Subject: Micro digital metal-gear servo for our online range

Hello,

We sell parts for model aircraft, cars and small robots online, and need a micro digital servo with metal gears: 100,000 a year. It is mid-priced. Buyers pay more than for plastic gears, but they compare listings side by side.

It drops into an opening 23 x 13 mm, notched for the lead at the output end, and is held by two M2 screws 27.7 mm apart. We have 18 mm below the mounting face, and 35 mm from the underside to the shaft tip. Mass with the lead is 17 g at most. Our horns have a 20-tooth spline, 4.9 mm across and 3.1 mm long, with an M2.5 centre screw.

At 6 V we need 0.31 N m at stall, 0.21 N m for moves and holds of a few seconds, and 667 deg/s unloaded. Linkages pull at 10 mm radius, and the shaft also carries 0.5 kg along its axis, either way. Travel is 120 degrees for pulses of 900 to 2100 microseconds. Free play at the horn should stay within half a degree.

The receiver supplies 4.8 to 6 V through a three-way plug at 2.54 mm pitch, supply in the middle. We order the lead length per batch. Use is dry; no water rating is needed.

Returns worry us. People twist the horn by hand before fitting it, pull the servo out of its bag by the lead, and leave a jammed linkage powered. None of that should kill it.

We expect a maker with machining, casting, stamping, cold heading, plastics and metal-powder moulding, gear cutting, heat treatment, finishing and electronics assembly, plus the usual suppliers of motors, bearings, cable and fasteners.

Regards,
Product manager

# The design

**What the horn asks of the inside**

At stall, a linkage at 10 mm pulls with 0.31 / 0.010 = 31 N. That side load and the last gear mesh set the bearings. The 0.5 kg along the shaft adds 5 N either way. The 23 x 13 mm opening sets nearly everything else, so I take a body of 22.4 x 12.5 mm.

**Folding 259 to 1 into the opening**

A small brushed motor gives 1.9 mN m at stall and 34,000 rpm free. At 667 deg/s the output turns at 111 rpm. With 15% of the free speed left for the drag of the greased train, the ratio must be about 34,000 x 0.85 / 111 = 260.

| Choice | Taken | Alternative, and why it loses |
|---|---|---|
| Stages | Four | Three need about 6.4 to 1 each. At 5.7 mm centres the last module falls from 0.3 to about 0.17, and tooth bending rises about 1.5 times for the same face width. |
| Gear axes | Two: the output axis and one pin | In a row, the centres alone take 5.31 + 3 x 5.7 = 22.4 mm. The end gears' radii push that past 23 mm. |
| Motor | Flat can, 10 x 8 mm, upright | A round 10 mm can at the same centres, with the same 0.2 mm for glue, leaves 11.2 - 5.76 - 5.2 = 0.24 mm of end wall. |
| Case | Aluminium middle, plastic covers | All plastic holds the motor's heat in. All aluminium adds about 2.3 g, which brings the mass to its limit. |
| Output support | Two ball bearings | A plain bore in the plastic cover would wear under the horn load and let the last mesh open. |

The stages are 50/9, 45/11, 44/12 and 28/9, or 259 to 1.

- Torque: 1.9 mN m x 259 x 0.95 for the bridge x 0.70 for the greased train = 0.33 N m, against 0.31 needed.
- Speed: 34,000 / 259 = 131 rpm, or 787 deg/s before the drag of the greased train. The drag may take 15% of the motor's stall torque, 0.29 mN m, before the speed falls to 667. A 29,000 rpm winding would give 671 and leave the drag only 0.6%. Fewer turns of the same wire give the higher speed at the same stall torque, but draw 1.17 A stalled instead of 1 A.

**Teeth that carry 72 N**

The last wheel works at a radius of 5.7 x 28/37 = 4.31 mm, so its teeth carry 0.31 / 0.00431 = 72 N over a 3.8 mm face. I estimate 1,300 to 1,600 MPa on the flanks, still to be tested. That calls for case-hardened steel at 60 HRC.

Each steel pinion stands directly on its wheel, which leaves a hob no run-out, and our finest hob is module 0.3. Metal injection moulding makes wheel and pinion in one piece. The wheels are cored from below to even out their sections. The motor pinion carries only about 2.3 N, so brass pinion wire is enough.

The small pinions are shifted outward against undercut. Contact ratios are 1.24 or more, but fall to about 1 when the stall load opens the centres.

**Holding the output straight**

The bearings' middles are 11.2 mm apart. Along its line of action the last mesh pushes with 79 N, of which 57 N reaches the upper bearing. The horn adds 31 x 15.55 / 11.2 = 43 N. The worst sum is 100 N on a 5 x 8 x 2 bearing. The lower one, 3 x 7 x 2, takes up to 34 N. These sums leave out the second gear's two meshes, which change them by a few newtons.

The output gear, journal and spline are one piece. A thin inner shaft continues down from it, carries the second gear, runs in the lower bearing and turns the potentiometer. At 1.398 mm across it bends with up to 34 N x 6.2 mm / 0.268 mm³ = 790 MPa, so it is 42CrMo4 at 52 HRC. Fatigue at the socket's edge is still to be worked out; a shortfall means a thicker shaft.

A pull on the horn goes through the upper bearing into the cover's lip. A push goes through the inner shaft's flange into the lower bearing. No running gear takes either.

**A horn twisted by hand**

The potentiometer reads 220 degrees. The output gear is a sector whose shoulders meet a block in the top cover at 70 degrees each side of centre, 10 beyond the commanded travel, so the wiper stays on its track. At stall torque the contact is about 0.53 x 3.8 mm and carries 72 N, or 36 MPa on average on polycarbonate. The block's draft makes its upper end touch first, so the peak is higher. A hand can also twist harder than the motor; the block's peak pressure under such a twist must be worked out before release.

**A linkage left jammed**

Stalled, the motor takes 6 V x 1.17 A = 7.0 W. At 0.21 N m it takes about 0.71 A, or 0.71² x 5.1 ohm = 2.6 W. The can is glued into the aluminium, which spreads the heat. A thermistor under the can's rim lets the controller cut the duty back, to an estimated 0.09 N m lasting. But 7.0 W warms the 1.0 g rotor by about 16 K a second, faster than the can follows, so the firmware must limit stalled time as well.

**Pieces and how they are made**

| Piece | Material | Process, and what it asks of the shape |
|---|---|---|
| Middle case | Aluminium 6061-T6 | Milled, anodised. Shaft seats cut in one holding; round pocket corners |
| Top cover | PC | Moulded. 0.6 degree draft, parted under the tabs |
| Bottom cover | PC | Moulded. 1.5 degree draft, pin gate underneath |
| First, second, third and output gears | 16MnCr5 | Metal injection moulded, hardened. Cored wheels; the third gear's bore is honed after hardening |
| Inner shaft | 42CrMo4 | Cold headed, hardened, ground |
| Motor pinion | Brass C360 | Turned from pinion wire |
| Label, motor insulator | PET | Die cut |
| Board pad | Foam | Die cut |
| Control board | FR4 | Etched, placed, reflowed |

At 100,000 a year the moulds pay for themselves. A die-cast middle case would be cheaper per piece, but its bearing, pin and motor seats would still need machining, and anodising colours castings poorly. I accept the milling time.

Bought parts are the motor, potentiometer, bearings, 1.2 mm gear pin, four 1.2 x 18 screws, a keyed sensor connector, and the lead with its plug.

**Board and lead**

The board, 16.1 x 8.8 x 0.8 mm, lies under the motor and is soldered straight to its terminals, with 0.2 mm of film between. Three thin wires join the potentiometer to a keyed socket on it.

The lead lies flat on three pads under the board. A sill in the bottom cover leaves 0.9 mm for 1.1 mm wires, so they are pinched over 1.1 mm and a tug does not go straight to the solder.

**Assembly and service**

1. Bond the lower bearing into the deck and glue the potentiometer beneath it.
2. Fit pinion, insulator and board to the motor, plug in the sensor wires, and glue the motor in from below.
3. Stand the pin and inner shaft in place. Thread on the first, second and third gears, greased, and bond on the output gear.
4. Lower the top cover with its bearing. Solder the lead to its pads, close the bottom and drive the screws from below.
5. Test, store neutral and both ends, and stick on the label.

Bonding the output gear traps the second gear, so the train is not meant for repair by the user.

**Check against the brief**

| Target | Verdict |
|---|---|
| Opening 23 x 13, M2 at 27.7 | Met: 22.4 x 12.5; holes at 27.7; lead at the output end |
| 18 below the mounting face, 35 overall | Met: 16.3 and 31.6 mm |
| 17 g | Met by estimate with a short lead: 14 to 15 g. Longer leads to be weighed |
| Spline and M2.5 screw | Met: 20 teeth, 4.9 across, 3.1 long; thread 4.5 deep |
| 0.31 N m stall | To be tested: 0.33 calculated, a thin margin; below 66% in the train, it needs a stronger motor |
| 0.21 N m for seconds | To be tested for heat |
| 667 deg/s unloaded | To be tested: 787 calculated, before the drag of the greased train, which may take up to 15% |
| 31 N at the horn | To be tested: 100 N at stall is a lot for so small a bearing; its static rating must cover that, or a larger one goes in |
| 0.5 kg along the shaft | To be tested; both thrust paths bypass the free-running gears |
| 120 degrees of travel | Met; stops 140 apart |
| Half a degree of play | To be tested at the horn: 0.22 in the teeth + 0.20 in bores and journals = 0.42 calculated, and 0.50 with every bore at its loosest, which leaves no margin. Gears are sorted into sets on a rolling gauge. Centres 0.01 mm too wide at the last mesh would add 0.12, so the sets must also be matched to measured centres. The third gear's bore is honed to 0.005 mm of play on its pin; with the 0.012 of the other gears it would add 0.09 degrees, slightly too much at the worst mesh position |
| Supply, pulses, plug | Plug met: three ways at 2.54, supply in the middle; pulses and the supply's range to be tested with the controller's firmware |
| Dry use | Met; there are no seals |
| Twisted horn | To be tested: the stops keep the wiper on its track, but the plastic block is pressed unevenly |
| Pulled lead, jammed linkage | To be tested, once the pinch's grip and the limit on stalled time are worked out |
| Mid price | Not costed; quotes are needed first |

design.py (build123d, millimetres) builds the pieces and their assembly, and ends with product, the parts list, where each made piece names the folder of its shop programs. Its other words: bodies: what moves as one, the first standing still; joins: how the copies of a body hold; joints: a tree, each at 0 in the pose drawn; couples: gears, screws, belts and cables; cables: drawn only; order: each copy with the way it comes from, and how far; show: about six seconds of the product at work; stands: false if it is held, hung or bolted down; mounted: what a wall, door or bench holds; yearly: how many are made in a year; spec: the ratings, loads, sizes and flows of such a product; drives: what moves each axis; tools: tool points with their payload.

FILE: design.py
"""Micro digital metal-gear servo, 0.31 N m at 6 V: a brushed motor, four spur stages (259 : 1), a potentiometer and a control board in a three-part case."""
from math import acos, cos, pi, radians, sin, tan

from build123d import *


# ---- Case: its length runs along y, output and lead at +y
BODY_L, BODY_W, BODY_H = 22.4, 12.5, 22.8
BODY_R = 0.5
LOWER_SEAM, UPPER_SEAM = 2.7, 15.0
COVER_W, COVER_R = 12.2, 0.4
DRAFT = 0.6
WALL = 1.0
LEAD_IN = 0.2
SCREW_X, SCREW_Y = 4.8, 9.9
SCREW_D, SCREW_L = 1.2, 18.0
SCREW_HEAD_D, SCREW_HEAD_H = 1.9, 0.55
SCREW_HOLE_D, SCREW_PILOT_D, SCREW_PILOT_DEPTH = 1.4, 0.95, 5.0
SCREW_PLACES = [(sx * SCREW_X, sy * SCREW_Y) for sy in (-1, 1) for sx in (-1, 1)]

OUTPUT_Y = 5.25
PIN_CENTRES, MOTOR_CENTRES = 5.7, 5.31  # output to gear pin, gear pin to motor
PIN_Y = OUTPUT_Y - PIN_CENTRES
MOTOR_Y = PIN_Y - MOTOR_CENTRES
TRAVEL = 120

# ---- Gear train: pinion teeth, wheel teeth, module, centre distance, pinion's profile shift, tip diameters of pinion and wheel, wheel's face,
# and the backlash taken off the wheel's teeth. Contact ratios are 1.24 or more, and about 1 or more with the centres opened by the stall load.
# Backlash at the output: 0.22 deg in the teeth, and 0.20 deg in bores and journals. Gears are sorted into sets on a rolling gauge.
STAGES = {
    1: dict(pinion=9, wheel=50, module=0.18, centres=MOTOR_CENTRES, shift=0.5, tips=(2.1, 9.18), face=0.8, backlash=0.04),
    2: dict(pinion=11, wheel=45, module=0.2, centres=PIN_CENTRES, shift=0.65, tips=(2.78, 9.36), face=1.0, backlash=0.03),
    3: dict(pinion=12, wheel=44, module=0.2, centres=PIN_CENTRES, shift=0.65, tips=(2.98, 9.14), face=1.8, backlash=0.01),
    4: dict(pinion=9, wheel=28, module=0.3, centres=PIN_CENTRES, shift=0.55, tips=(3.54, 9.0), face=3.8, backlash=0.01),
}
PRESSURE_ANGLE = 20
RATIOS = {n: s["wheel"] / s["pinion"] for n, s in STAGES.items()}
# Grease: 0.1 g, synthetic with PTFE, NLGI 1, safe on polycarbonate, on all teeth, bores and thrust faces and in both bearings

# ---- Levels of the train, from the deck up
DECK_Z, CEILING_Z = 15.8, 24.7
WHEEL_Z = {1: 16.1, 2: 17.15, 3: 18.5, 4: 20.7}  # undersides
END_PLAY, OUTPUT_END_PLAY = 0.1, 0.05
RUNNING_PLAY = 0.005  # of ground journals in the bearings and the potentiometer
GEAR_PLAY = 0.012  # of the first and second gears, 0.01 to 0.02: bores sized to H6 before hardening, on axles ground to h5
GLUE_PLAY = 0.02  # of the seats that take retaining compound
PIN_BORE, AXLE_BORE = 1.21, 1.41  # bores that run on the gear pin and on the inner shaft
HONED_BORE = 1.203  # the third gear's, on the same pin: honed after hardening to between 1.202 and 1.204, for a play of 0.002 to 0.008
NOSE_D, NOSE_H, BREAK = 1.9, 0.1, 0.1  # thrust faces of the compound gears
# Foot and top of each compound gear
GEAR_Z = {
    1: (DECK_Z, WHEEL_Z[3] - NOSE_H),
    2: (WHEEL_Z[2] - NOSE_H, WHEEL_Z[4] - END_PLAY),
    3: (WHEEL_Z[3] - NOSE_H, CEILING_Z - END_PLAY),
}
GEAR_BORE = {1: PIN_BORE, 2: AXLE_BORE, 3: HONED_BORE}
CORE_HUB_D, CORE_DRAFT = 2.8, 2  # the wheels are cored from below, between hub and rim
CORES = {1: (7.4, 0.3), 2: (7.4, 0.5), 3: (7.0, 1.0), 4: (5.6, 2.7)}  # diameter and depth
MOTOR_PINION_Z, MOTOR_PINION_H, MOTOR_PINION_BORE = 15.5, 1.7, 0.99  # pressed on, flush with the shaft's end
GEAR_PIN_D, GEAR_PIN_L, GEAR_PIN_DEPTH = PIN_BORE - GEAR_PLAY, 12.0, 1.5
PIN_SEAT_D = 1.2  # the gear pin's hole in the deck

# ---- Ball bearings: bore, outside, width, inner ring's outside. The upper one takes a pull on the output, the lower one a push.
UPPER_BEARING = (5.0, 8.0, 2.0, 5.8)  # MR85, open
LOWER_BEARING = (3.0, 7.0, 2.0, 4.2)  # 618/3, open
LOWER_BEARING_Z = 13.5

# ---- Inner shaft: it stands on the lower bearing, is the second gear's axle, and joins the output gear to the potentiometer
INNER_SHAFT_Z, INNER_SHAFT_TOP = 9.6, 23.9
TAIL_D, FLANGE_D, FLANGE_T, COLLAR_D = 1.2, 4.0, 0.35, 2.0
AXLE_D = AXLE_BORE - GEAR_PLAY
POINT_R, POINT_L = 0.28, 0.4  # lead-in at both ends, down to under the flats
# Its two flats face the same way, so that the wiper is in the middle of its track when the output is midway between its stops
TAIL_FLAT_L, TAIL_FLAT_OFF, TOP_FLAT_L, TOP_FLAT_OFF = 3.0, 0.35, 1.2, 0.45

# ---- Stops: the output gear is a sector, whose two shoulders meet a block in the top cover 10 deg beyond each end of the travel
STOP_AT, BLOCK_ANGLE, BLOCK_R = TRAVEL / 2 + 10, 24, 4.05
SHOULDER_ANGLE, SHOULDER_R, SECTOR_BACK_R = 14, 4.6, 3.4
SECTOR_ANGLE = 360 - BLOCK_ANGLE - 2 * STOP_AT

# ---- Output gear: 20-tooth horn spline of micro servos, M2.5 horn screw
TIP_Z = 31.6
SPLINE_D, SPLINE_L, SPLINE_TEETH, SPLINE_CHAMFER = 4.9, 3.1, 20, 0.3
SPLINE_ROOT_D, SPLINE_LAND = 4.2, 0.12
NECK_D, NECK_Z = 4.15, 27.4
HORN_THREAD_D, HORN_PITCH, HORN_MOUTH_D = 2.5, 0.45, 2.9
HORN_THREAD_L, HORN_DRILL_D, HORN_DRILL_L = 4.5, 2.05, 5.6
JOURNAL_D = UPPER_BEARING[0] - RUNNING_PLAY
SHOULDER_D = 5.7  # under the bearing's inner ring

# ---- Top cover
TAB_Z, TAB_T, TAB_SPAN = 16.3, 2.1, 31.6
PARTING_STEP, EDGE_R = 0.05, 0.15
MOUNT_PITCH, MOUNT_D, MOUNT_SLOT = 27.7, 2.1, 1.1  # M2 mounting screws
POCKET_X, POCKET_Y, POCKET_D, POCKET_DEPTH, MARK_DEPTH = 3.6, 13.4, 2.4, 1.0, 0.1
TURRET_D, TURRET_Z, TURRET_BEVEL = 11.6, 27.4, 0.25
LOBE_Y, LOBE_D, LOBE_BLEND_R = -0.6, 5.6, 0.4
RING_D, RING_H, OPENING_D = 7.6, 0.3, 5.2
DIMPLE_Y, DIMPLE_D, DIMPLE_DEPTH, PIP_D, PIP_H = -0.15, 2.1, 0.3, 0.7, 0.1
LABEL_W, LABEL_L, LABEL_R, LABEL_T, LABEL_Y = 10.2, 6.1, 1.0, 0.1, -7.4
PANEL_W, PANEL_L, PANEL_R, PANEL_DEPTH = 10.8, 6.6, 0.3, 0.15  # the recess in which the label lies
EJECTOR_X, EJECTOR_Y, EJECTOR_D = 3.7, -1.0, 1.6  # marks under the roof, beside the lobe
ROOM_W, ROOM_L, POST_R, ROOF = 9.9, 20.2, 1.5, 1.2
WHEEL_ROOM_D, PINION_ROOM_D, SOCKET_DEPTH = 9.5, 3.9, 1.7
RELIEF_D, RELIEF_H = 6.2, 0.1  # clears the bearing's inner ring
BEARING_SEAT_D = UPPER_BEARING[1] - 0.02  # a light press fit

# ---- Middle case
SPIGOT_PLAY = 0.05
CAVITY_W, CAVITY_END, CAVITY_START, CAVITY_R, CAVITY_Z = 10.5, 9.4, -5.0, 3.3, 12.2
RECESS_START, RECESS_DEPTH = -9.0, 0.9  # takes the board and the bottom cover's lips
MOTOR_PLAY, MOTOR_POCKET_R = 0.2, 2.1  # a side, for the glue (0.13 at the corners)
MOTOR_PILOT_D, POT_PILOT_D = 4.0, 4.6
PEG_X, PEG_HOLE_D = 2.4, PIN_SEAT_D  # a notch in the potentiometer's pilot clocks it

# ---- Bottom cover
TRAY_DRAFT, TRAY_EDGE_R = 1.5, 0.3
HEAD_ROOM_R, HEAD_SEAT_Z = 1.2, 1.0
HEAD_HOLE_D = 1.3
BAY_W, BAY_Y = 4.6, 9.9
TRAY_POST_R, NOTCH_W, SILL_FROM, SILL_TO = 2.15, 3.6, 9.4, 10.7
REST_W, REST_L, REST_Y = 1.1, 1.0, 5.4  # the board's free end lies on two rests
LIP_Y, LIP_L, LIP_T, LIP_H = 2.0, 8.0, 0.7, 0.6

# ---- Motor, potentiometer, board, lead
MOTOR_D, MOTOR_FLATS, MOTOR_CORNER_R, MOTOR_L, MOTOR_Z = 10.0, 8.0, 1.0, 11.4, 14.5
MOTOR_BOSS_D, MOTOR_BOSS_H, MOTOR_REAR_D, MOTOR_SHAFT_D = 3.97, 0.6, 3.0, 1.0
ARMATURE_D, ARMATURE_L, AIR_GAP = 6.0, 7.0, 0.2
TERMINAL_X, TERMINAL_W, TERMINAL_T, TERMINAL_L, TERMINAL_HOLE = 3.1, 0.6, 0.2, 1.2, 0.8
POT_D, POT_H, POT_BOSS_H, POT_HUB_D, POT_DISC_D, POT_DISC_T = 8.0, 2.8, 0.8, 2.0, 6.0, 0.8
TAG_X, TAG_PITCH, TAG_W, TAG_T, TAG_L = -3.2, 1.5, 0.7, 0.2, 1.2
INSULATOR_T = 0.2  # between the motor's end and the board
BOARD_W, BOARD_FROM, BOARD_TO, BOARD_T = 8.8, -9.5, 6.6, 0.8
BOARD_CORNER_MOTOR, BOARD_CORNER_LEAD, BOARD_BOSS_HOLE = 2.7, 0.5, 3.2
BOARD_TOP = MOTOR_Z - MOTOR_L - INSULATOR_T
BOARD_Z = BOARD_TOP - BOARD_T
# The lead lies flat on three pads under the board; a plated hole anchors each pad
LEAD_PAD_W, LEAD_PAD_L, LEAD_PAD_Y, LEAD_PAD_PITCH, LEAD_PAD_HOLE = 0.9, 1.5, 5.35, 1.2, 0.5
LEAD_PADS = [(k * LEAD_PAD_PITCH, LEAD_PAD_Y) for k in (1, 0, -1)]  # signal, supply, ground
# The potentiometer's keyed plug and its socket: JST SUR, three ways at 0.8
SOCKET_X, SOCKET_Y, SOCKET_W, SOCKET_L, SOCKET_H, SOCKET_WALL = -2.3, 1.6, 2.0, 4.6, 1.75, 0.3
SENSOR_PITCH, SENSOR_PLUG_H, SENSOR_KEY = 0.8, 2.0, 0.4
CURL_X, CURL_Z, CURL_R = 2.0, 6.9, 1.8  # the slack of its 22 mm wires lies in one curl
FOAM_W, FOAM_L, FOAM_T = 4.5, 3.8, 1.5  # squeezed to 1.1 under the board
WIRE_D = 1.1
SENSOR_WIRE_D = 0.4
PINCH = 0.2  # the lead's insulation is squeezed by this between sill and middle case
SILL_Z = LOWER_SEAM - WIRE_D + PINCH
PLUG_W, PLUG_L, PLUG_T, PLUG_PITCH = 7.9, 14.0, 2.6, 2.54  # three-way servo plug, 2.54 pitch
LEAD_R, LEAD_SWING, LEAD_OUT, LEAD_TURN, LEAD_BACK = 6.0, 42, 15.0, 172, 3.5

ON_BASE = (Align.CENTER, Align.CENTER, Align.MIN)
FROM_TOP = (Align.CENTER, Align.CENTER, Align.MAX)
UP, DOWN = [0, 0, 1], [0, 0, -1]


def level(z):
    return Plane.XY.offset(z)


def polar(radius, angle):
    return radius * cos(angle), radius * sin(angle)


def half_section(points):
    """The half section through (radius, z) points, to be revolved about z."""
    with BuildSketch(Plane.XZ) as section:
        with BuildLine():
            Polyline(*points, close=True)
        make_face()
    return section.sketch


def wedge(radius, angle, toward):
    """A slice of a disc, angle wide, whose middle points toward the given direction; both in degrees."""
    ends = [polar(radius, radians(toward + k * angle / 2)) for k in (-1, 0, 1)]
    with BuildSketch() as outline:
        with BuildLine():
            Polyline(ends[2], (0, 0), ends[0])
            ThreePointArc(*ends)
        make_face()
    return outline.sketch


def involute(angle):
    return tan(angle) - angle


def toothed(teeth, module, shift, tip_d, reach_r, thinning=0.0):
    """An involute spur outline, with one tooth centred on +x. The flanks run down to reach_r, as far as the mate's tips come, and meet in a full round."""
    pitch_r, tip_r, alpha = module * teeth / 2, tip_d / 2, radians(PRESSURE_ANGLE)
    base_r, step = pitch_r * cos(alpha), 2 * pi / teeth
    thickness = module * (pi / 2 + 2 * shift * tan(alpha)) - thinning

    def roll(r):
        return acos(base_r / r)

    def half_angle(r):
        return thickness / (2 * pitch_r) + involute(alpha) - involute(roll(r))

    foot_r = max(base_r, reach_r)
    flank = [foot_r + (tip_r - foot_r) * share for share in (0, 0.12, 0.35, 0.65, 1)]
    with BuildSketch() as outline:
        with BuildLine():
            for k in range(teeth):
                at, foot = k * step, half_angle(foot_r)
                for side in (-1, 1):
                    for part in (flank[:3], flank[2:]):
                        ThreePointArc(*[polar(r, at + side * half_angle(r)) for r in part])
                ThreePointArc(*[polar(tip_r, at + side * half_angle(tip_r)) for side in (-1, 0, 1)])
                TangentArc(polar(foot_r, at + foot), polar(foot_r, at + step - foot), tangent=polar(-1, at + foot - roll(foot_r)))
        make_face()
    return outline.sketch


def deck_plan(play=0.0):
    """The gear room of the top cover, between its four screw posts; less play, the spigot of the middle case."""
    with BuildSketch() as plan:
        Rectangle(ROOM_W - 2 * play, ROOM_L - 2 * play)
        with Locations(*SCREW_PLACES):
            Circle(POST_R + play, mode=Mode.SUBTRACT)
        fillet(plan.vertices(), COVER_R - play)
    return plan.sketch


def motor_plan(play=0.0, corner=MOTOR_CORNER_R):
    """The motor's flat can, its flats across y."""
    with BuildSketch() as plan:
        Circle(MOTOR_D / 2 + play)
        Rectangle(2 * MOTOR_D, MOTOR_FLATS + 2 * play, mode=Mode.INTERSECT)
        fillet([v for v in plan.vertices() if abs(v.Y) > 1], corner)
    return plan.sketch


def cavity_plan(start):
    """The middle case's cavity from start to the lead's end."""
    with BuildSketch() as plan:
        with Locations((0, (start + CAVITY_END) / 2)):
            RectangleRounded(CAVITY_W, CAVITY_END - start, CAVITY_R)
    return plan.sketch


def board_outline():
    x, a, b = BOARD_W / 2, BOARD_CORNER_MOTOR, BOARD_CORNER_LEAD
    right = [(x - a, BOARD_FROM), (x, BOARD_FROM + a), (x, BOARD_TO - b), (x - b, BOARD_TO)]
    return right + [(-u, v) for u, v in reversed(right)]


def turret_plan():
    """The turret over the output and the lobe over the gear pin, blended where they meet."""
    with BuildSketch() as plan:
        for y, d in ((OUTPUT_Y, TURRET_D), (LOBE_Y, LOBE_D)):
            with Locations(Location((0, y), -90 if y > 0 else 90)):
                Circle(d / 2)
        fillet([v for v in plan.vertices() if abs(v.X) > 1], LOBE_BLEND_R)
    return plan.sketch


def top_room():
    """All that the mould's core forms in the top cover."""
    bearing_r, seat_z = BEARING_SEAT_D / 2, CEILING_Z + UPPER_BEARING[2]
    roof_z = BODY_H - ROOF
    with BuildPart() as room:
        extrude(level(UPPER_SEAM) * deck_plan(), amount=roof_z - UPPER_SEAM, taper=DRAFT)
        with BuildSketch(level(roof_z)):
            for y, d in ((OUTPUT_Y, WHEEL_ROOM_D), (PIN_Y, PINION_ROOM_D)):
                with Locations((0, y)):
                    Circle(d / 2)
        extrude(amount=CEILING_Z - roof_z, taper=DRAFT)
        with Locations((-EJECTOR_X, EJECTOR_Y, roof_z), (EJECTOR_X, EJECTOR_Y, roof_z)):
            Cylinder(EJECTOR_D / 2, MARK_DEPTH, align=ON_BASE)
        # Bearing seat, relief and shaft opening
        with Locations((0, OUTPUT_Y, CEILING_Z)):
            Cone(bearing_r + LEAD_IN, bearing_r, LEAD_IN, align=ON_BASE)
            Cylinder(bearing_r, seat_z - CEILING_Z, align=ON_BASE)
            Cylinder(RELIEF_D / 2, seat_z + RELIEF_H - CEILING_Z, align=ON_BASE)
            Cylinder(OPENING_D / 2, TURRET_Z + RING_H - CEILING_Z, align=ON_BASE)
        # Stop block, drafted toward its foot
        for z, draft in ((WHEEL_Z[4], 0.045), (CEILING_Z + LEAD_IN, 0)):
            with BuildSketch(level(z)):
                with Locations((0, OUTPUT_Y + 4 * draft)):
                    add(wedge(WHEEL_ROOM_D / 2 + 2 * LEAD_IN, BLOCK_ANGLE, 90))
                with Locations((0, OUTPUT_Y)):
                    Circle(BLOCK_R + draft, mode=Mode.SUBTRACT)
        loft(mode=Mode.SUBTRACT)
        # Socket of the gear pin
        with Locations((0, PIN_Y, CEILING_Z)):
            Cone(GEAR_PIN_D / 2 + BREAK, GEAR_PIN_D / 2, LEAD_IN, align=ON_BASE)
            Cylinder(GEAR_PIN_D / 2, SOCKET_DEPTH, align=ON_BASE)
        # Pilot holes of the case screws
        with Locations(*[(x, y, UPPER_SEAM) for x, y in SCREW_PLACES]):
            Cone(SCREW_HOLE_D / 2, SCREW_PILOT_D / 2, 2 * LEAD_IN, align=ON_BASE)
            Cylinder(SCREW_PILOT_D / 2, SCREW_PILOT_DEPTH, align=ON_BASE)
        # Pockets that core out the tabs
        with BuildSketch(level(TAB_Z)):
            with GridLocations(2 * POCKET_X, 2 * POCKET_Y, 2, 2):
                Circle(POCKET_D / 2)
        extrude(amount=POCKET_DEPTH, taper=2 * DRAFT)
    return room.part


def make_top_cover():
    width, length = COVER_W - 2 * PARTING_STEP, BODY_L - 2 * PARTING_STEP
    room = top_room()
    with BuildPart() as cover:
        # Mounting tabs
        with BuildSketch(level(TAB_Z)):
            RectangleRounded(width, TAB_SPAN, COVER_R)
        extrude(amount=TAB_T, taper=DRAFT)
        fillet(cover.edges().group_by(Axis.Z)[-1], EDGE_R)
        # Gear box
        with BuildSketch(level(TAB_Z)):
            RectangleRounded(width, length, COVER_R)
        extrude(amount=BODY_H - TAB_Z, taper=DRAFT)
        fillet(cover.edges().group_by(Axis.Z)[-1], EDGE_R / 2)
        # Skirt below the parting line
        with BuildSketch(level(TAB_Z)):
            RectangleRounded(COVER_W, BODY_L, COVER_R + PARTING_STEP)
        extrude(amount=UPPER_SEAM - TAB_Z, taper=DRAFT)
        # Turret and lobe, with bevelled rims
        extrude(level(BODY_H) * turret_plan(), amount=TURRET_Z - TURRET_BEVEL - BODY_H, taper=DRAFT)
        extrude(cover.faces().sort_by(Axis.Z)[-1], amount=TURRET_BEVEL, taper=45)
        with Locations((0, OUTPUT_Y, TURRET_Z)):
            Cone(RING_D / 2, RING_D / 2 - RING_H, RING_H, align=ON_BASE)
        with Locations((0, DIMPLE_Y, TURRET_Z - DIMPLE_DEPTH)):
            Cone(DIMPLE_D / 2 - DIMPLE_DEPTH / 2, DIMPLE_D / 2, DIMPLE_DEPTH, align=ON_BASE, mode=Mode.SUBTRACT)
            Cone(PIP_D / 2, PIP_D / 2 - PIP_H, PIP_H, align=ON_BASE)
        # Label recess, and the pockets' marks on top of the tabs
        with BuildSketch(level(BODY_H)):
            with Locations((0, LABEL_Y)):
                RectangleRounded(PANEL_W, PANEL_L, PANEL_R)
        extrude(amount=-PANEL_DEPTH, mode=Mode.SUBTRACT)
        with BuildSketch(level(TAB_Z + TAB_T)):
            with GridLocations(2 * POCKET_X, 2 * POCKET_Y, 2, 2):
                Circle(POCKET_D / 2)
        extrude(amount=-MARK_DEPTH, mode=Mode.SUBTRACT)
        # Mounting holes, slotted outward
        with BuildSketch(level(TAB_Z)):
            with GridLocations(0, MOUNT_PITCH, 1, 2):
                Circle(MOUNT_D / 2)
            with GridLocations(0, TAB_SPAN - 1, 1, 2):
                Rectangle(MOUNT_SLOT, 2)
        extrude(amount=TAB_T, taper=-DRAFT, mode=Mode.SUBTRACT)
        add(room, mode=Mode.SUBTRACT)
    return cover.part


def make_middle_case():
    seat_d, seat_depth = LOWER_BEARING[1] + GLUE_PLAY, DECK_Z - LOWER_BEARING_Z
    with BuildPart() as case:
        with BuildSketch(level(LOWER_SEAM)):
            RectangleRounded(BODY_W, BODY_L, BODY_R)
        extrude(amount=UPPER_SEAM - LOWER_SEAM)
        # Gear deck, which is the top cover's spigot
        extrude(level(UPPER_SEAM) * deck_plan(SPIGOT_PLAY), amount=DECK_Z - UPPER_SEAM)
        chamfer(case.edges().group_by(Axis.Z)[-1], LEAD_IN)
        # Board recess with a chamfered mouth, over which the lead runs; cavity and motor pocket
        extrude(level(LOWER_SEAM) * cavity_plan(RECESS_START), amount=RECESS_DEPTH, mode=Mode.SUBTRACT)
        chamfer(case.faces().sort_by(Axis.Z)[0].inner_wires()[0].edges(), LEAD_IN)
        extrude(level(LOWER_SEAM) * cavity_plan(CAVITY_START), amount=CAVITY_Z - LOWER_SEAM, mode=Mode.SUBTRACT)
        extrude(Pos(0, MOTOR_Y, LOWER_SEAM) * motor_plan(MOTOR_PLAY, MOTOR_POCKET_R), amount=MOTOR_Z - LOWER_SEAM, mode=Mode.SUBTRACT)
        # Motor pilot, bearing seat over the potentiometer's pilot, gear pin's hole
        with Locations((0, MOTOR_Y, DECK_Z)):
            Cylinder(MOTOR_PILOT_D / 2, DECK_Z - MOTOR_Z, align=FROM_TOP, mode=Mode.SUBTRACT)
        with Locations((0, OUTPUT_Y, DECK_Z)):
            Cylinder(POT_PILOT_D / 2, DECK_Z - CAVITY_Z, align=FROM_TOP, mode=Mode.SUBTRACT)
            Cylinder(seat_d / 2, seat_depth, align=FROM_TOP, mode=Mode.SUBTRACT)
            Cone(seat_d / 2, (seat_d + LEAD_IN) / 2, LEAD_IN / 2, align=FROM_TOP, mode=Mode.SUBTRACT)
        with Locations((0, PIN_Y, DECK_Z)):
            Cylinder(PIN_SEAT_D / 2, GEAR_PIN_DEPTH, align=FROM_TOP, mode=Mode.SUBTRACT)
            Cone(PIN_SEAT_D / 2, PIN_SEAT_D / 2 + BREAK, BREAK, align=FROM_TOP, mode=Mode.SUBTRACT)
        # The notch for the potentiometer's peg, and the screw passages
        with Locations((PEG_X, OUTPUT_Y, CAVITY_Z)):
            Cylinder(PEG_HOLE_D / 2, DECK_Z - CAVITY_Z, align=ON_BASE, mode=Mode.SUBTRACT)
        with Locations(*SCREW_PLACES):
            Cylinder(SCREW_HOLE_D / 2, DECK_Z, align=ON_BASE, mode=Mode.SUBTRACT)
    return case.part


def tray_room():
    """What the mould's core forms in the bottom cover."""
    inner_w, inner_from, inner_to = COVER_W - 2 * WALL, WALL - BODY_L / 2, BAY_Y - WALL
    with BuildPart() as room:
        # Tray between the screw posts
        with BuildSketch(level(LOWER_SEAM)):
            with Locations((0, (inner_from + inner_to) / 2)):
                Rectangle(inner_w, inner_to - inner_from)
            with Locations(*SCREW_PLACES):
                Circle(TRAY_POST_R, mode=Mode.SUBTRACT)
        extrude(amount=WALL - LOWER_SEAM, taper=TRAY_DRAFT)
        # The lead is clamped between this sill and the middle case
        with BuildSketch(Plane.YZ):
            Polygon((inner_to - WALL, WALL), (SILL_FROM, SILL_Z), (SILL_TO + WALL, SILL_Z), (SILL_TO + WALL, LOWER_SEAM), (inner_to - WALL, LOWER_SEAM), align=None)
        extrude(amount=NOTCH_W / 2, both=True)
    return room.part


def make_bottom_cover():
    room, corner = tray_room(), 4 * HEAD_ROOM_R
    with BuildPart() as cover:
        with BuildSketch(level(LOWER_SEAM)):
            RectangleRounded(COVER_W, BODY_L, BODY_R)
        extrude(amount=-LOWER_SEAM, taper=TRAY_DRAFT)
        fillet(cover.edges().group_by(Axis.Z)[0], TRAY_EDGE_R)
        # Open corner recesses for the screw heads
        with BuildSketch(level(HEAD_SEAT_Z)):
            with GridLocations(2 * (SCREW_X + HEAD_ROOM_R), 2 * (SCREW_Y + HEAD_ROOM_R), 2, 2):
                RectangleRounded(corner, corner, HEAD_ROOM_R)
        extrude(amount=-HEAD_SEAT_Z, taper=-TRAY_DRAFT, mode=Mode.SUBTRACT)
        # Bay in which the lead leaves, under the sill and beyond it
        for z, y in ((WALL, BAY_Y), (LOWER_SEAM, SILL_TO)):
            with BuildSketch(level(z)):
                with Locations((0, y + BAY_W / 2)):
                    RectangleRounded(BAY_W, BAY_W, TRAY_EDGE_R)
            extrude(amount=-z, taper=-TRAY_DRAFT, mode=Mode.SUBTRACT)
        # Gate dimple
        Cone(DIMPLE_D / 2, DIMPLE_D / 2 - LEAD_IN, LEAD_IN, align=ON_BASE, mode=Mode.SUBTRACT)
        with Locations((0, 0, LEAD_IN)):
            Cylinder(PIP_D / 2, PIP_H, align=FROM_TOP)
        add(room, mode=Mode.SUBTRACT)
        # Lips that find the middle case's recess
        with BuildSketch(level(WALL)):
            with Locations((0, LIP_Y)):
                with GridLocations(CAVITY_W - LIP_T, 0, 2, 1):
                    Rectangle(LIP_T, LIP_L)
        extrude(amount=LOWER_SEAM + LIP_H - WALL, taper=TRAY_DRAFT)
        # Rests of the board
        with BuildSketch(level(WALL)):
            with Locations((0, REST_Y)):
                with GridLocations(BOARD_W, 0, 2, 1):
                    Rectangle(REST_W, REST_L)
        extrude(amount=BOARD_Z - WALL, taper=TRAY_DRAFT)
        with Locations(*SCREW_PLACES):
            Cylinder(HEAD_HOLE_D / 2, LOWER_SEAM, align=ON_BASE, mode=Mode.SUBTRACT)
    return cover.part


def make_label():
    with BuildPart() as label:
        with BuildSketch():
            RectangleRounded(LABEL_W, LABEL_L, LABEL_R)
        extrude(amount=LABEL_T)
    return label.part


def make_board_pad():
    with BuildPart() as pad:
        with BuildSketch():
            RectangleRounded(FOAM_W, FOAM_L, BODY_R)
        extrude(amount=FOAM_T)
    return pad.part


def make_motor_insulator():
    """A horseshoe of film on the motor's end, round its boss and its two terminals."""
    with BuildPart() as film:
        with BuildSketch():
            add(motor_plan())
            with Locations((-TERMINAL_X - TERMINAL_HOLE / 2, 0)):
                RectangleRounded(MOTOR_D, BOARD_BOSS_HOLE, WALL, align=(Align.MIN, Align.CENTER), mode=Mode.SUBTRACT)
        extrude(amount=INSULATOR_T)
    return film.part


def wheel_outline(n):
    """Its profile shift is what the centre distance leaves after the pinion's."""
    stage, alpha = STAGES[n], radians(PRESSURE_ANGLE)
    teeth, (pinion_d, wheel_d) = stage["pinion"] + stage["wheel"], stage["tips"]
    working = acos(stage["module"] * teeth / 2 * cos(alpha) / stage["centres"])
    shift = teeth * (involute(working) - involute(alpha)) / (2 * tan(alpha)) - stage["shift"]
    return toothed(stage["wheel"], stage["module"], shift, wheel_d, stage["centres"] - pinion_d / 2, stage["backlash"])


def pinion_outline(n):
    stage = STAGES[n]
    pinion_d, wheel_d = stage["tips"]
    return toothed(stage["pinion"], stage["module"], stage["shift"], pinion_d, stage["centres"] - wheel_d / 2)


def coring(n):
    """The ring that is cored out of the underside of stage n's wheel."""
    diameter, depth = CORES[n]
    lean = depth * tan(radians(CORE_DRAFT))
    with BuildPart() as core:
        revolve(half_section([(CORE_HUB_D / 2, 0), (diameter / 2, 0), (diameter / 2 - lean, depth), (CORE_HUB_D / 2 + lean, depth)]), Axis.Z)
        fillet(core.edges().group_by(Axis.Z)[-1], LEAD_IN)
    return core.part


def make_motor_pinion():
    with BuildPart() as gear:
        extrude(pinion_outline(1), amount=MOTOR_PINION_H)
        Hole(MOTOR_PINION_BORE / 2)
        Cone(MOTOR_PINION_BORE / 2 + BREAK, MOTOR_PINION_BORE / 2, BREAK, align=ON_BASE, mode=Mode.SUBTRACT)
    return gear.part


def compound_gear(n):
    """The wheel of stage n under the pinion of the next, between two thrust faces; its foot is at z = 0. A tooth of the pinion and a gap of the wheel point to +x."""
    foot, top = GEAR_Z[n]
    wheel_z, face, bore_r = WHEEL_Z[n] - foot, STAGES[n]["face"], GEAR_BORE[n] / 2
    with BuildPart() as gear:
        Cylinder(NOSE_D / 2, top - foot, align=ON_BASE)
        extrude(Pos(0, 0, wheel_z) * Rot(0, 0, 180 / STAGES[n]["wheel"]) * wheel_outline(n), amount=face)
        extrude(level(wheel_z + face) * pinion_outline(n + 1), amount=top - NOSE_H - WHEEL_Z[n] - face)
        add(Pos(0, 0, wheel_z) * coring(n), mode=Mode.SUBTRACT)
        Hole(bore_r)
        Cone(bore_r + BREAK, bore_r, BREAK, align=ON_BASE, mode=Mode.SUBTRACT)
    return gear.part


def make_first_gear():
    return compound_gear(1)


def make_second_gear():
    return compound_gear(2)


def make_third_gear():
    return compound_gear(3)


def spline_outline():
    """Corners of the spline's V teeth, anticlockwise."""
    step, land = 2 * pi / SPLINE_TEETH, SPLINE_LAND / SPLINE_D
    return [polar(d / 2, k * step + a) for k in range(SPLINE_TEETH)
            for d, a in ((SPLINE_D, -land), (SPLINE_D, land), (SPLINE_ROOT_D, step / 2 - land), (SPLINE_ROOT_D, step / 2 + land))]


def output_profile():
    """(radius, z) of the output gear from its bearing shoulder up: journal, neck, spline."""
    journal_r, neck_r, spline_r, spline_z, c = JOURNAL_D / 2, NECK_D / 2, SPLINE_D / 2, TIP_Z - SPLINE_L, SPLINE_CHAMFER
    points = [(journal_r, CEILING_Z - OUTPUT_END_PLAY), (journal_r, NECK_Z - c), (journal_r - BREAK, NECK_Z), (neck_r, NECK_Z),
              (neck_r, spline_z - c), (spline_r, spline_z), (spline_r, TIP_Z - c), (spline_r - c, TIP_Z)]
    return [(r, z - WHEEL_Z[4]) for r, z in points]


def make_output_gear():
    """Sector, journal and spline in one piece. The middle of its sector points to -x, and the flat of its socket lies toward -y."""
    face, outer = STAGES[4]["face"], output_profile()
    shoulder_z, neck_z, top = outer[0][1], NECK_Z - WHEEL_Z[4], TIP_Z - WHEEL_Z[4]
    socket_r, socket_depth = (AXLE_D + GLUE_PLAY) / 2, INNER_SHAFT_TOP - WHEEL_Z[4]
    teeth = Rot(0, 0, 180 / STAGES[4]["wheel"]) * wheel_outline(4) & wedge(2 * SHOULDER_R, SECTOR_ANGLE - SHOULDER_ANGLE, 180)
    with BuildPart() as gear:
        # Spline and neck, then the journal
        with BuildSketch(level(neck_z)):
            Polygon(*spline_outline(), align=None)
        extrude(amount=top - neck_z)
        Cylinder(UPPER_BEARING[0] / 2, neck_z, align=ON_BASE)
        revolve(half_section([(0, shoulder_z), *outer, (0, top)]), Axis.Z, mode=Mode.INTERSECT)
        # Sector with its stop shoulders, and the shoulder for the bearing
        extrude(teeth, amount=face, dir=(0, 0, 1))
        Cylinder(SECTOR_BACK_R, face, align=ON_BASE)
        for side in (-1, 1):
            extrude(wedge(SHOULDER_R, SHOULDER_ANGLE, 180 + side * (SECTOR_ANGLE - SHOULDER_ANGLE) / 2), amount=face, dir=(0, 0, 1))
        Cylinder(SHOULDER_D / 2, shoulder_z, align=ON_BASE)
        add(coring(4), mode=Mode.SUBTRACT)
        # Socket of the inner shaft: round where it guides, with a flat at its end
        with BuildSketch():
            Circle(socket_r)
            with Locations((0, -TOP_FLAT_OFF - GLUE_PLAY / 2)):
                Rectangle(2 * AXLE_BORE, AXLE_BORE, align=(Align.CENTER, Align.MAX), mode=Mode.SUBTRACT)
        extrude(amount=socket_depth, mode=Mode.SUBTRACT)
        Cylinder(socket_r, socket_depth - TOP_FLAT_L + BREAK, align=ON_BASE, mode=Mode.SUBTRACT)
        Cone(socket_r + BREAK, socket_r, BREAK, align=ON_BASE, mode=Mode.SUBTRACT)
        # Thread of the horn screw
        with Locations((0, 0, top)):
            Cone(HORN_THREAD_D / 2, HORN_MOUTH_D / 2, (HORN_MOUTH_D - HORN_THREAD_D) / 2, align=FROM_TOP, mode=Mode.SUBTRACT)
            Cylinder(HORN_THREAD_D / 2, HORN_THREAD_L, align=FROM_TOP, mode=Mode.SUBTRACT)
            Cylinder(HORN_DRILL_D / 2, HORN_DRILL_L, align=FROM_TOP, mode=Mode.SUBTRACT)
    return gear.part


def inner_shaft_profile():
    """(radius, z) from its foot up: tail in the potentiometer, journal, flange on the bearing's inner ring, collar under the second gear, axle."""
    tail_r, journal_r, axle_r = (TAIL_D - RUNNING_PLAY) / 2, (LOWER_BEARING[0] - RUNNING_PLAY) / 2, AXLE_D / 2
    flange_z, collar_z = LOWER_BEARING_Z + LOWER_BEARING[2], GEAR_Z[2][0]
    points = [(tail_r - POINT_R, INNER_SHAFT_Z), (tail_r, INNER_SHAFT_Z + POINT_L), (tail_r, LOWER_BEARING_Z - POINT_L),
              (journal_r - POINT_R, LOWER_BEARING_Z - BREAK), (journal_r, LOWER_BEARING_Z + LEAD_IN), (journal_r, flange_z),
              (FLANGE_D / 2, flange_z), (FLANGE_D / 2, flange_z + FLANGE_T), (COLLAR_D / 2, flange_z + FLANGE_T), (COLLAR_D / 2, collar_z),
              (axle_r + BREAK / 2, collar_z), (axle_r, collar_z + BREAK), (axle_r, INNER_SHAFT_TOP - POINT_L), (axle_r - POINT_R, INNER_SHAFT_TOP)]
    return [(r, z - INNER_SHAFT_Z) for r, z in points]


def make_inner_shaft():
    length = INNER_SHAFT_TOP - INNER_SHAFT_Z
    with BuildPart() as shaft:
        revolve(half_section([(0, 0), *inner_shaft_profile(), (0, length)]), Axis.Z)
        for off, z, flat_l in ((TAIL_FLAT_OFF, 0, TAIL_FLAT_L), (TOP_FLAT_OFF, length - TOP_FLAT_L, TOP_FLAT_L)):
            with Locations((off, 0, z)):
                Box(AXLE_BORE, AXLE_BORE, flat_l, align=(Align.MIN, Align.CENTER, Align.MIN), mode=Mode.SUBTRACT)
    return shaft.part


def make_control_board():
    with BuildPart() as board:
        with BuildSketch():
            Polygon(*board_outline(), align=None)
            with Locations((0, MOTOR_Y)):
                Circle(BOARD_BOSS_HOLE / 2, mode=Mode.SUBTRACT)
                with GridLocations(2 * TERMINAL_X, 0, 2, 1):
                    Circle(TERMINAL_HOLE / 2, mode=Mode.SUBTRACT)
            with Locations(*LEAD_PADS):
                Circle(LEAD_PAD_HOLE / 2, mode=Mode.SUBTRACT)
        extrude(amount=BOARD_T)
    return board.part


# ---- Bought parts


def ring(bore, outside, width):
    with BuildPart() as part:
        Cylinder(outside / 2, width, align=ON_BASE)
        Hole(bore / 2)
    return part.part


def inner_ring(bearing):
    bore, _, width, shoulder = bearing
    return ring(bore, shoulder, width)


def outer_ring(bearing):
    _, outside, width, shoulder = bearing
    with BuildPart() as part:
        Cylinder(outside / 2, width, align=ON_BASE)
        Hole((shoulder + RUNNING_PLAY) / 2)
        with Locations((0, 0, 0), (0, 0, width)):
            Cylinder(outside / 2 - 0.4, 0.3, mode=Mode.SUBTRACT)
    return part.part


def make_upper_bearing_inner():
    return inner_ring(UPPER_BEARING)


def make_upper_bearing_outer():
    return outer_ring(UPPER_BEARING)


def make_lower_bearing_inner():
    return inner_ring(LOWER_BEARING)


def make_lower_bearing_outer():
    return outer_ring(LOWER_BEARING)


def make_gear_pin():
    with BuildPart() as pin:
        Cylinder(GEAR_PIN_D / 2, GEAR_PIN_L, align=ON_BASE)
        chamfer(pin.edges().filter_by(GeomType.CIRCLE), LEAD_IN)
    return pin.part


def make_case_screw():
    with BuildPart() as screw:
        Cylinder(SCREW_HEAD_D / 2, SCREW_HEAD_H, align=ON_BASE)
        fillet(screw.edges().group_by(Axis.Z)[-1], SCREW_HEAD_H / 3)
        # Cross recess, size 00
        with BuildSketch(level(SCREW_HEAD_H)):
            Rectangle(1.3, 0.3)
            Rectangle(0.3, 1.3)
        extrude(amount=-0.4, mode=Mode.SUBTRACT)
        Cylinder(SCREW_D / 2, SCREW_L, align=FROM_TOP)
        chamfer(screw.edges().group_by(Axis.Z)[0], SCREW_D / 5)
    return screw.part


def make_motor_can():
    """Can, magnets and end cap; the front face is at z = 0."""
    with BuildPart() as can:
        extrude(motor_plan(), amount=-MOTOR_L)
        chamfer(can.edges().group_by(Axis.Z)[-1], 2 * LEAD_IN)
        Cylinder(MOTOR_BOSS_D / 2, MOTOR_BOSS_H, align=ON_BASE)
        chamfer(can.edges().group_by(Axis.Z)[-1], LEAD_IN)
        with Locations((0, 0, -MOTOR_L)):
            Cylinder(MOTOR_REAR_D / 2, MOTOR_BOSS_H, align=FROM_TOP)
            with GridLocations(2 * TERMINAL_X, 0, 2, 1):
                Box(TERMINAL_T, TERMINAL_W, TERMINAL_L, align=FROM_TOP)
            Cylinder(MOTOR_SHAFT_D / 2 + RUNNING_PLAY, MOTOR_L + MOTOR_BOSS_H, align=ON_BASE, mode=Mode.SUBTRACT)
        with Locations((0, 0, -WALL)):
            Cylinder(ARMATURE_D / 2 + AIR_GAP, ARMATURE_L + 2 * AIR_GAP, align=FROM_TOP, mode=Mode.SUBTRACT)
    return can.part


def make_motor_rotor():
    with BuildPart() as rotor:
        with Locations((0, 0, -MOTOR_L)):
            Cylinder(MOTOR_SHAFT_D / 2, MOTOR_L + MOTOR_PINION_Z + MOTOR_PINION_H - MOTOR_Z, align=ON_BASE)
        chamfer(rotor.edges().group_by(Axis.Z)[-1], BREAK)
        with Locations((0, 0, -WALL - AIR_GAP)):
            Cylinder(ARMATURE_D / 2, ARMATURE_L, align=FROM_TOP)
    return rotor.part


def make_potentiometer_body():
    """The face that lies under the deck is at z = 0."""
    with BuildPart() as body:
        Cylinder(POT_D / 2, POT_H, align=FROM_TOP)
        Cylinder(POT_PILOT_D / 2 - 0.03, POT_BOSS_H, align=ON_BASE)
        chamfer(body.edges().group_by(Axis.Z)[-1], LEAD_IN)
        with Locations((PEG_X, 0, 0)):
            Cylinder(PEG_HOLE_D / 2 - 0.03, POT_BOSS_H - LEAD_IN, align=ON_BASE)
        with Locations((TAG_X, 0, -POT_H)):
            with GridLocations(0, TAG_PITCH, 1, 3):
                Box(TAG_T, TAG_W, TAG_L, align=FROM_TOP)
        Hole(POT_HUB_D / 2 + 0.03)
        with Locations((0, 0, -POT_H / 2)):
            Cylinder(POT_DISC_D / 2 + 0.1, POT_DISC_T + 0.1, mode=Mode.SUBTRACT)
    return body.part


def make_potentiometer_rotor():
    with BuildPart() as rotor:
        Cylinder(POT_HUB_D / 2, POT_H, align=FROM_TOP)
        with Locations((0, 0, -POT_H / 2)):
            Cylinder(POT_DISC_D / 2, POT_DISC_T)
        with BuildSketch():
            Circle(TAIL_D / 2)
            with Locations((TAIL_FLAT_OFF, 0)):
                Rectangle(TAIL_D, 2 * TAIL_D, align=(Align.MIN, Align.CENTER), mode=Mode.SUBTRACT)
        extrude(amount=-POT_H, mode=Mode.SUBTRACT)
        Cone(TAIL_FLAT_OFF - BREAK, TAIL_D / 2 + LEAD_IN, POINT_L + LEAD_IN, align=FROM_TOP, mode=Mode.SUBTRACT)
    return rotor.part


def sensor_plug_plan(play=0.0):
    """Two bevelled corners key it."""
    with BuildSketch() as plan:
        Rectangle(SOCKET_W - 2 * SOCKET_WALL + 2 * play, SOCKET_L - 2 * SOCKET_WALL + 2 * play)
        chamfer(plan.vertices().group_by(Axis.X)[0], SENSOR_KEY)
    return plan.sketch


def make_sensor_socket():
    with BuildPart() as socket:
        Box(SOCKET_W, SOCKET_L, SOCKET_H, align=ON_BASE)
        extrude(level(SOCKET_WALL) * sensor_plug_plan(), amount=SOCKET_H, mode=Mode.SUBTRACT)
    return socket.part


def make_sensor_plug():
    with BuildPart() as plug:
        extrude(sensor_plug_plan(), amount=SENSOR_PLUG_H)
        chamfer(plug.edges().group_by(Axis.Z)[0], LEAD_IN)
    return plug.part


def make_plug():
    """The wires enter at y = 0 and the pins at the far end; two bevelled edges key it."""
    with BuildPart() as plug:
        Box(PLUG_W, PLUG_L, PLUG_T, align=(Align.CENTER, Align.MIN, Align.MIN))
        chamfer(plug.edges().filter_by(Axis.Y).group_by(Axis.Z)[0], 0.6)
        for y, size, depth in ((0, 1.8, 3.0), (PLUG_L, 0.9, 6.0)):
            with Locations((0, y, PLUG_T / 2)):
                with GridLocations(PLUG_PITCH, 0, 3, 1):
                    Box(size, 2 * depth, size, mode=Mode.SUBTRACT)
        # Windows of the contacts' latches
        with Locations((0, PLUG_L / 2, PLUG_T)):
            with GridLocations(PLUG_PITCH, 0, 3, 1):
                Box(1.5, 3.0, 0.5, align=FROM_TOP, mode=Mode.SUBTRACT)
    return plug.part


def lead_stations():
    """Point and heading (degrees from +y toward +x) of the middle wire, from the case's end to the plug."""
    at, heading, stations = Vector(0, BODY_L / 2 + 0.5), 0, []
    for turn, run in ((0, 0), (LEAD_SWING, 0), (0, LEAD_OUT), (LEAD_TURN / 2, 0), (LEAD_TURN / 2, 0), (0, LEAD_BACK)):
        chord = 2 * LEAD_R * sin(radians(turn / 2)) + run
        at += Vector(0, chord).rotate(Axis.Z, -heading - turn / 2)
        heading += turn
        stations.append((at, heading))
    return stations


def lead_wire(side, pad, colour):
    """One wire of the flat lead; side is +1, 0 or -1 to the right of its middle."""
    pinch_z, plug_z, ahead = (SILL_Z + LOWER_SEAM) / 2, PLUG_T / 2, [0, 1, 0]
    pad_z = BOARD_Z - WIRE_D / 2
    way = [["case", [*pad, pad_z], ahead], ["case", [side * WIRE_D, BOARD_TO, pad_z], ahead], ["case", [side * WIRE_D, CAVITY_END + LEAD_IN, pinch_z], ahead]]
    heights = (pinch_z, pinch_z, WIRE_D / 2, WIRE_D / 2, plug_z, plug_z)
    pitches = (WIRE_D,) * 5 + (PLUG_PITCH,)
    for (at, heading), z, pitch in zip(lead_stations(), heights, pitches):
        point = at + Vector(side * pitch, 0, z).rotate(Axis.Z, -heading)
        way.append(["case", list(point), list(Vector(0, 1).rotate(Axis.Z, -heading))])
    return {"d": WIRE_D, "finish": f"{colour} plastic", "through": way}

def sensor_wire(side, colour):
    """From a tag down, once round the curl, and down into the plug; side is +1, 0 or -1 along y."""
    tag_z, plug_z, low, high = CAVITY_Z - POT_H - TAG_L, BOARD_TOP + SOCKET_WALL + SENSOR_PLUG_H, CURL_Z - CURL_R, CURL_Z + CURL_R
    bend_x, drift = TAG_X + CURL_R, OUTPUT_Y - SOCKET_Y
    way = [(TAG_X, 0, TAG_PITCH, tag_z, DOWN), (TAG_X, 0, TAG_PITCH, CURL_Z, DOWN), (bend_x, 0, SENSOR_PITCH, low, [1, 0, 0]), (CURL_X, 0.1, SENSOR_PITCH, low, [1, 0, 0]),
           (CURL_X + CURL_R, 0.4, SENSOR_PITCH, CURL_Z, UP), (CURL_X, 0.7, SENSOR_PITCH, high, [-1, 0, 0]), (SOCKET_X + CURL_R, 1, SENSOR_PITCH, high, [-1, 0, 0]),
           (SOCKET_X, 1, SENSOR_PITCH, CURL_Z, DOWN), (SOCKET_X, 1, SENSOR_PITCH, plug_z, DOWN)]
    through = [["case", [x, OUTPUT_Y - share * drift + side * pitch, z], heading] for x, share, pitch, z, heading in way]
    return {"d": SENSOR_WIRE_D, "finish": f"{colour} plastic", "through": through}


PLUG_AT, PLUG_HEADING = lead_stations()[-1]

if __name__ == "__main__":
    screw = make_case_screw()
    assembly = Compound(children=[
        Location((0, 0, 0)) * make_middle_case(),  # Middle case-1
        Location((0, 0, 0)) * make_top_cover(),  # Top cover-1
        Location((0, 0, 0)) * make_bottom_cover(),  # Bottom cover-1
        *[Location((x, y, HEAD_SEAT_Z), (180, 0, 0)) * screw for x, y in SCREW_PLACES],  # Case screw
        Location((0, LABEL_Y, BODY_H - PANEL_DEPTH)) * make_label(),  # Label-1
        Location((0, MOTOR_Y, MOTOR_Z)) * make_motor_can(),  # Motor can-1
        Location((0, MOTOR_Y, MOTOR_Z)) * make_motor_rotor(),  # Motor rotor-1
        Location((0, MOTOR_Y, MOTOR_PINION_Z), (0, 0, 90)) * make_motor_pinion(),  # Motor pinion-1
        Location((0, PIN_Y, DECK_Z - GEAR_PIN_DEPTH)) * make_gear_pin(),  # Gear pin-1
        Location((0, PIN_Y, GEAR_Z[1][0]), (0, 0, 90)) * make_first_gear(),  # First gear-1
        Location((0, OUTPUT_Y, GEAR_Z[2][0]), (0, 0, -90)) * make_second_gear(),  # Second gear-1
        Location((0, PIN_Y, GEAR_Z[3][0]), (0, 0, 90)) * make_third_gear(),  # Third gear-1
        Location((0, OUTPUT_Y, WHEEL_Z[4]), (0, 0, 90)) * make_output_gear(),  # Output gear-1
        Location((0, OUTPUT_Y, INNER_SHAFT_Z)) * make_inner_shaft(),  # Inner shaft-1
        Location((0, OUTPUT_Y, CEILING_Z)) * make_upper_bearing_inner(),  # Upper bearing inner-1
        Location((0, OUTPUT_Y, CEILING_Z)) * make_upper_bearing_outer(),  # Upper bearing outer-1
        Location((0, OUTPUT_Y, LOWER_BEARING_Z)) * make_lower_bearing_inner(),  # Lower bearing inner-1
        Location((0, OUTPUT_Y, LOWER_BEARING_Z)) * make_lower_bearing_outer(),  # Lower bearing outer-1
        Location((0, OUTPUT_Y, CAVITY_Z)) * make_potentiometer_body(),  # Potentiometer body-1
        Location((0, OUTPUT_Y, CAVITY_Z)) * make_potentiometer_rotor(),  # Potentiometer rotor-1
        Location((0, MOTOR_Y, BOARD_TOP)) * make_motor_insulator(),  # Motor insulator-1
        Location((0, 0, BOARD_Z)) * make_control_board(),  # Control board-1
        Location((SOCKET_X, SOCKET_Y, BOARD_TOP)) * make_sensor_socket(),  # Sensor socket-1
        Location((SOCKET_X, SOCKET_Y, BOARD_TOP + SOCKET_WALL)) * make_sensor_plug(),  # Sensor plug-1
        Location((0, MOTOR_Y, WALL)) * make_board_pad(),  # Board pad-1
        Location(PLUG_AT, (0, 0, -PLUG_HEADING)) * make_plug(),  # Plug-1
    ])

GEAR_STEEL = "case-hardening steel 16MnCr5"
SMOKE = "#352f30 translucent plastic"
MOTOR = "brushed DC motor M10, flat can 10 x 8 x 12, 6 V, 34000 rpm, 1.9 mN m and 1.17 A stalled"
POTENTIOMETER = "servo potentiometer 8 mm, 5k linear, 220 deg, D bore 1.2"
UPPER_RINGS, LOWER_RINGS = "ball bearing MR85, open, 5 x 8 x 2", "ball bearing 618/3, open, 3 x 7 x 2"
CONNECTOR = "keyed wire-to-board plug and socket JST SUR, 3 ways at 0.8, 0.5 A"


def hinge(name, y, **more):
    return {"name": name, "type": "hinge", "on": "case", "moves": name, "at": [0, y, DECK_Z], "axis": UP, **more}


product = {
    "name": "Micro digital metal-gear servo",
    "yearly": 100000,
    "pieces": {
        "Top cover": {"folder": "top_cover", "material": "PC", "finish": SMOKE},
        "Middle case": {"folder": "middle_case", "material": "aluminium 6061-T6", "finish": "#1668d8 anodised aluminium"},
        "Bottom cover": {"folder": "bottom_cover", "material": "PC", "finish": SMOKE},
        "Label": {"folder": "label", "material": "PET", "finish": "#c4c2d2 plastic"},
        "Output gear": {"folder": "output_gear", "material": GEAR_STEEL, "finish": "bright nickel"},
        "Inner shaft": {"folder": "inner_shaft", "material": "alloy steel 42CrMo4", "finish": "steel"},
        "Motor pinion": {"folder": "motor_pinion", "material": "brass C360", "finish": "brass"},
        "First gear": {"folder": "first_gear", "material": GEAR_STEEL, "finish": "steel"},
        "Second gear": {"folder": "second_gear", "material": GEAR_STEEL, "finish": "steel"},
        "Third gear": {"folder": "third_gear", "material": GEAR_STEEL, "finish": "steel"},
        "Motor insulator": {"folder": "motor_insulator", "material": "PET", "finish": "white plastic"},
        "Control board": {"folder": "control_board", "material": "FR4", "finish": "green plastic"},
        "Board pad": {"folder": "board_pad", "material": "foam", "finish": "black foam"},
        "Case screw": {"bought": "pan head tapping screw 1.2 x 18, cross recess 00", "material": "steel", "finish": "nickel", "grams": 0.17,
                       "threads": [{"male": True, "d": SCREW_D, "pitch": -0.4, "from": [0, 0, -SCREW_L + 6], "to": [0, 0, -SCREW_L]}]},
        "Gear pin": {"bought": "hardened and ground pin 1.2 h5 x 12", "material": "steel", "finish": "steel", "grams": 0.11},
        "Upper bearing inner": {"bought": UPPER_RINGS, "material": "steel", "finish": "stainless steel", "grams": 0.08},
        "Upper bearing outer": {"bought": UPPER_RINGS, "material": "steel", "finish": "stainless steel", "grams": 0.17},
        "Lower bearing inner": {"bought": LOWER_RINGS, "material": "steel", "finish": "stainless steel", "grams": 0.1},
        "Lower bearing outer": {"bought": LOWER_RINGS, "material": "steel", "finish": "stainless steel", "grams": 0.22},
        "Motor can": {"bought": MOTOR, "material": "steel", "finish": "zinc steel", "grams": 2.4},
        "Motor rotor": {"bought": MOTOR, "material": "steel", "finish": "copper", "grams": 1.0},
        "Potentiometer body": {"bought": POTENTIOMETER, "material": "PBT", "finish": "black plastic", "grams": 0.25},
        "Potentiometer rotor": {"bought": POTENTIOMETER, "material": "acetal", "finish": "white plastic", "grams": 0.05},
        "Sensor socket": {"bought": CONNECTOR, "material": "PA6", "finish": "white plastic", "grams": 0.02},
        "Sensor plug": {"bought": CONNECTOR, "material": "PA6", "finish": "white plastic", "grams": 0.02},
        "Plug": {"bought": "servo plug, 3 crimped contacts at 2.54, 3 A", "material": "PBT", "finish": "black plastic", "grams": 0.35},
    },
    "bodies": {
        "case": ["Middle case-1"],
        "output": ["Output gear-1", "Inner shaft-1", "Upper bearing inner-1", "Lower bearing inner-1", "Potentiometer rotor-1"],
        "third gear": ["Third gear-1"],
        "second gear": ["Second gear-1"],
        "first gear": ["First gear-1"],
        "rotor": ["Motor rotor-1", "Motor pinion-1"],
    },
    # The gear pin needs no join: it is shut in between its blind hole in the deck and its socket in the top cover.
    # A push on the output goes through the inner shaft's end and flange to the lower bearing, a pull through the upper bearing to the cover's lip; neither bears on a running gear.
    "joins": [
        ["Lower bearing outer-1", "Middle case-1", "glue"],  # retaining compound
        ["Upper bearing outer-1", "Top cover-1", "press"],
        ["Motor can-1", "Middle case-1", "glue"],
        ["Potentiometer body-1", "Middle case-1", "glue"],
        ["Motor insulator-1", "Motor can-1", "glue"],  # self-adhesive
        ["Control board-1", "Motor can-1", "solder"],
        ["Sensor socket-1", "Control board-1", "solder"],
        ["Board pad-1", "Bottom cover-1", "glue"],  # self-adhesive
        ["Label-1", "Top cover-1", "glue"],  # self-adhesive
        ["Motor pinion-1", "Motor rotor-1", "press"],
        ["Inner shaft-1", "Output gear-1", "glue"],  # keyed by its flat; retaining compound takes up the play
    ],
    "joints": [
        hinge("output", OUTPUT_Y, range=[-TRAVEL / 2, TRAVEL / 2]),  # the controller's range; the stops lie beyond it
        hinge("third gear", PIN_Y),
        hinge("second gear", OUTPUT_Y),  # it runs on the output's inner shaft, not on the case
        hinge("first gear", PIN_Y),
        hinge("rotor", MOTOR_Y),
    ],
    "couples": [
        {"follows": "third gear", "drive": "output", "ratio": -RATIOS[4], "between": ["Third gear-1", "Output gear-1"]},
        {"follows": "second gear", "drive": "third gear", "ratio": -RATIOS[3], "between": ["Second gear-1", "Third gear-1"]},
        {"follows": "first gear", "drive": "second gear", "ratio": -RATIOS[2], "between": ["First gear-1", "Second gear-1"]},
        {"follows": "rotor", "drive": "first gear", "ratio": -RATIOS[1], "between": ["Motor pinion-1", "First gear-1"]},
    ],
    # 1.9 mN m x 259 x 95 % past the bridge x 70 % in the greased train = 0.33 N m stalled. 34000 rpm / 259 = 787 deg/s unloaded, of which the train's drag may take 15 %.
    # under a lasting load or a blocked horn the controller cuts the duty back by the motor's heat, to about 0.09 N m.
    "drives": [{"joint": "output", "by": ["Motor can-1", "Motor rotor-1"], "rated": 0.21, "peak": 0.31, "speed": 667, "brake": False}],
    "tools": [{"on": "Output gear-1", "at": [0, OUTPUT_Y, TIP_Z], "payload_kg": 0.5}],
    # Rails: 4.8 to 6 V, 1.17 A stalled, from the receiver through the plug (3 A) and the red and black wires to J1;
    #        3.3 V, 5 mA, from regulator U2 to controller U1, the thermistor and the potentiometer.
    # Motor: bridge Q1 to Q4 (2.5 A; U1 drives all four gates, interlocked, with dead time and braking), soldered straight to its terminals at M1; thermistor R2 under the can's rim.
    # Potentiometer: three wires and a keyed plug to J2, the wiper to U1's converter. Command pulse: white wire, J1, R1, U1's capture input.
    # There is no holding brake and no stop button: the host cuts the supply.
    "cables": [
        *[lead_wire(side, pad, colour) for side, pad, colour in zip((1, 0, -1), LEAD_PADS, ("white", "red", "black"))],
        *[sensor_wire(side, colour) for side, colour in zip((1, 0, -1), ("black", "yellow", "red"))],
    ],
    "order": [
        {"put": ["Middle case-1"]},
        {"put": ["Lower bearing outer-1", "Lower bearing inner-1"], "from": UP, "travel": 5},
        {"put": ["Potentiometer body-1", "Potentiometer rotor-1"], "from": DOWN, "travel": 14},  # with its wiper centred and its wires on
        {"group": "motor", "steps": [
            {"put": ["Motor can-1", "Motor rotor-1"]},
            {"put": ["Motor pinion-1"], "from": UP, "travel": 4},
            {"put": ["Motor insulator-1"], "from": DOWN, "travel": 4},
            {"put": ["Control board-1"], "from": DOWN, "travel": 4},
            {"put": ["Sensor socket-1", "Sensor plug-1"], "from": UP, "travel": 16}]},  # the socket is reflowed with the board; the plug goes in outside the case
        {"put": ["@motor"], "from": DOWN, "travel": 17},  # the potentiometer's wires curl into the cavity
        # Both axles stand before the gears go on, and each gear is greased as it goes on
        {"put": ["Gear pin-1"], "from": UP, "travel": 5},
        {"put": ["Inner shaft-1"], "from": UP, "travel": 10},
        *[{"put": [f"{name} gear-1"], "from": UP, "travel": 14} for name in ("First", "Second", "Third", "Output")],
        {"group": "top", "steps": [
            {"put": ["Top cover-1"]},
            {"put": ["Upper bearing inner-1", "Upper bearing outer-1"], "from": DOWN, "travel": 14}]},
        {"put": ["@top"], "from": UP, "travel": 18},
        {"group": "bottom", "steps": [{"put": ["Bottom cover-1"]}, {"put": ["Board pad-1"], "from": UP, "travel": 4}]},
        {"put": ["@bottom"], "from": DOWN, "travel": 5},
        {"put": [f"Case screw-{k}" for k in range(1, 5)], "from": DOWN, "travel": 21},
        {"put": ["Label-1"], "from": UP, "travel": 10},  # after the final test, which stores neutral and both ends of the travel in the controller
        {"put": ["Plug-1"], "from": UP, "travel": 10},  # it comes crimped on the lead, which is soldered before the bottom cover goes on
    ],
    "show": [
        {"move": {"output": TRAVEL / 2}, "seconds": 1},
        {"move": {"output": -TRAVEL / 2}, "seconds": 2},
        {"move": {"output": TRAVEL / 4}, "seconds": 1.2},
        {"move": {"output": -TRAVEL / 4}, "seconds": 1},
        {"move": {"output": 0}, "seconds": 0.8},
    ],
    "stands": False,
    "mounted": ["Top cover-1"],
    "spec": {
        "grams": 14,
        "size": [None, None, TIP_Z],
        "volts": 6,
        "mates": [["Output gear-1", "M2.5"]],
        "loads": [{"joint": "output", "newton_metres": 0.31}],
    },
}
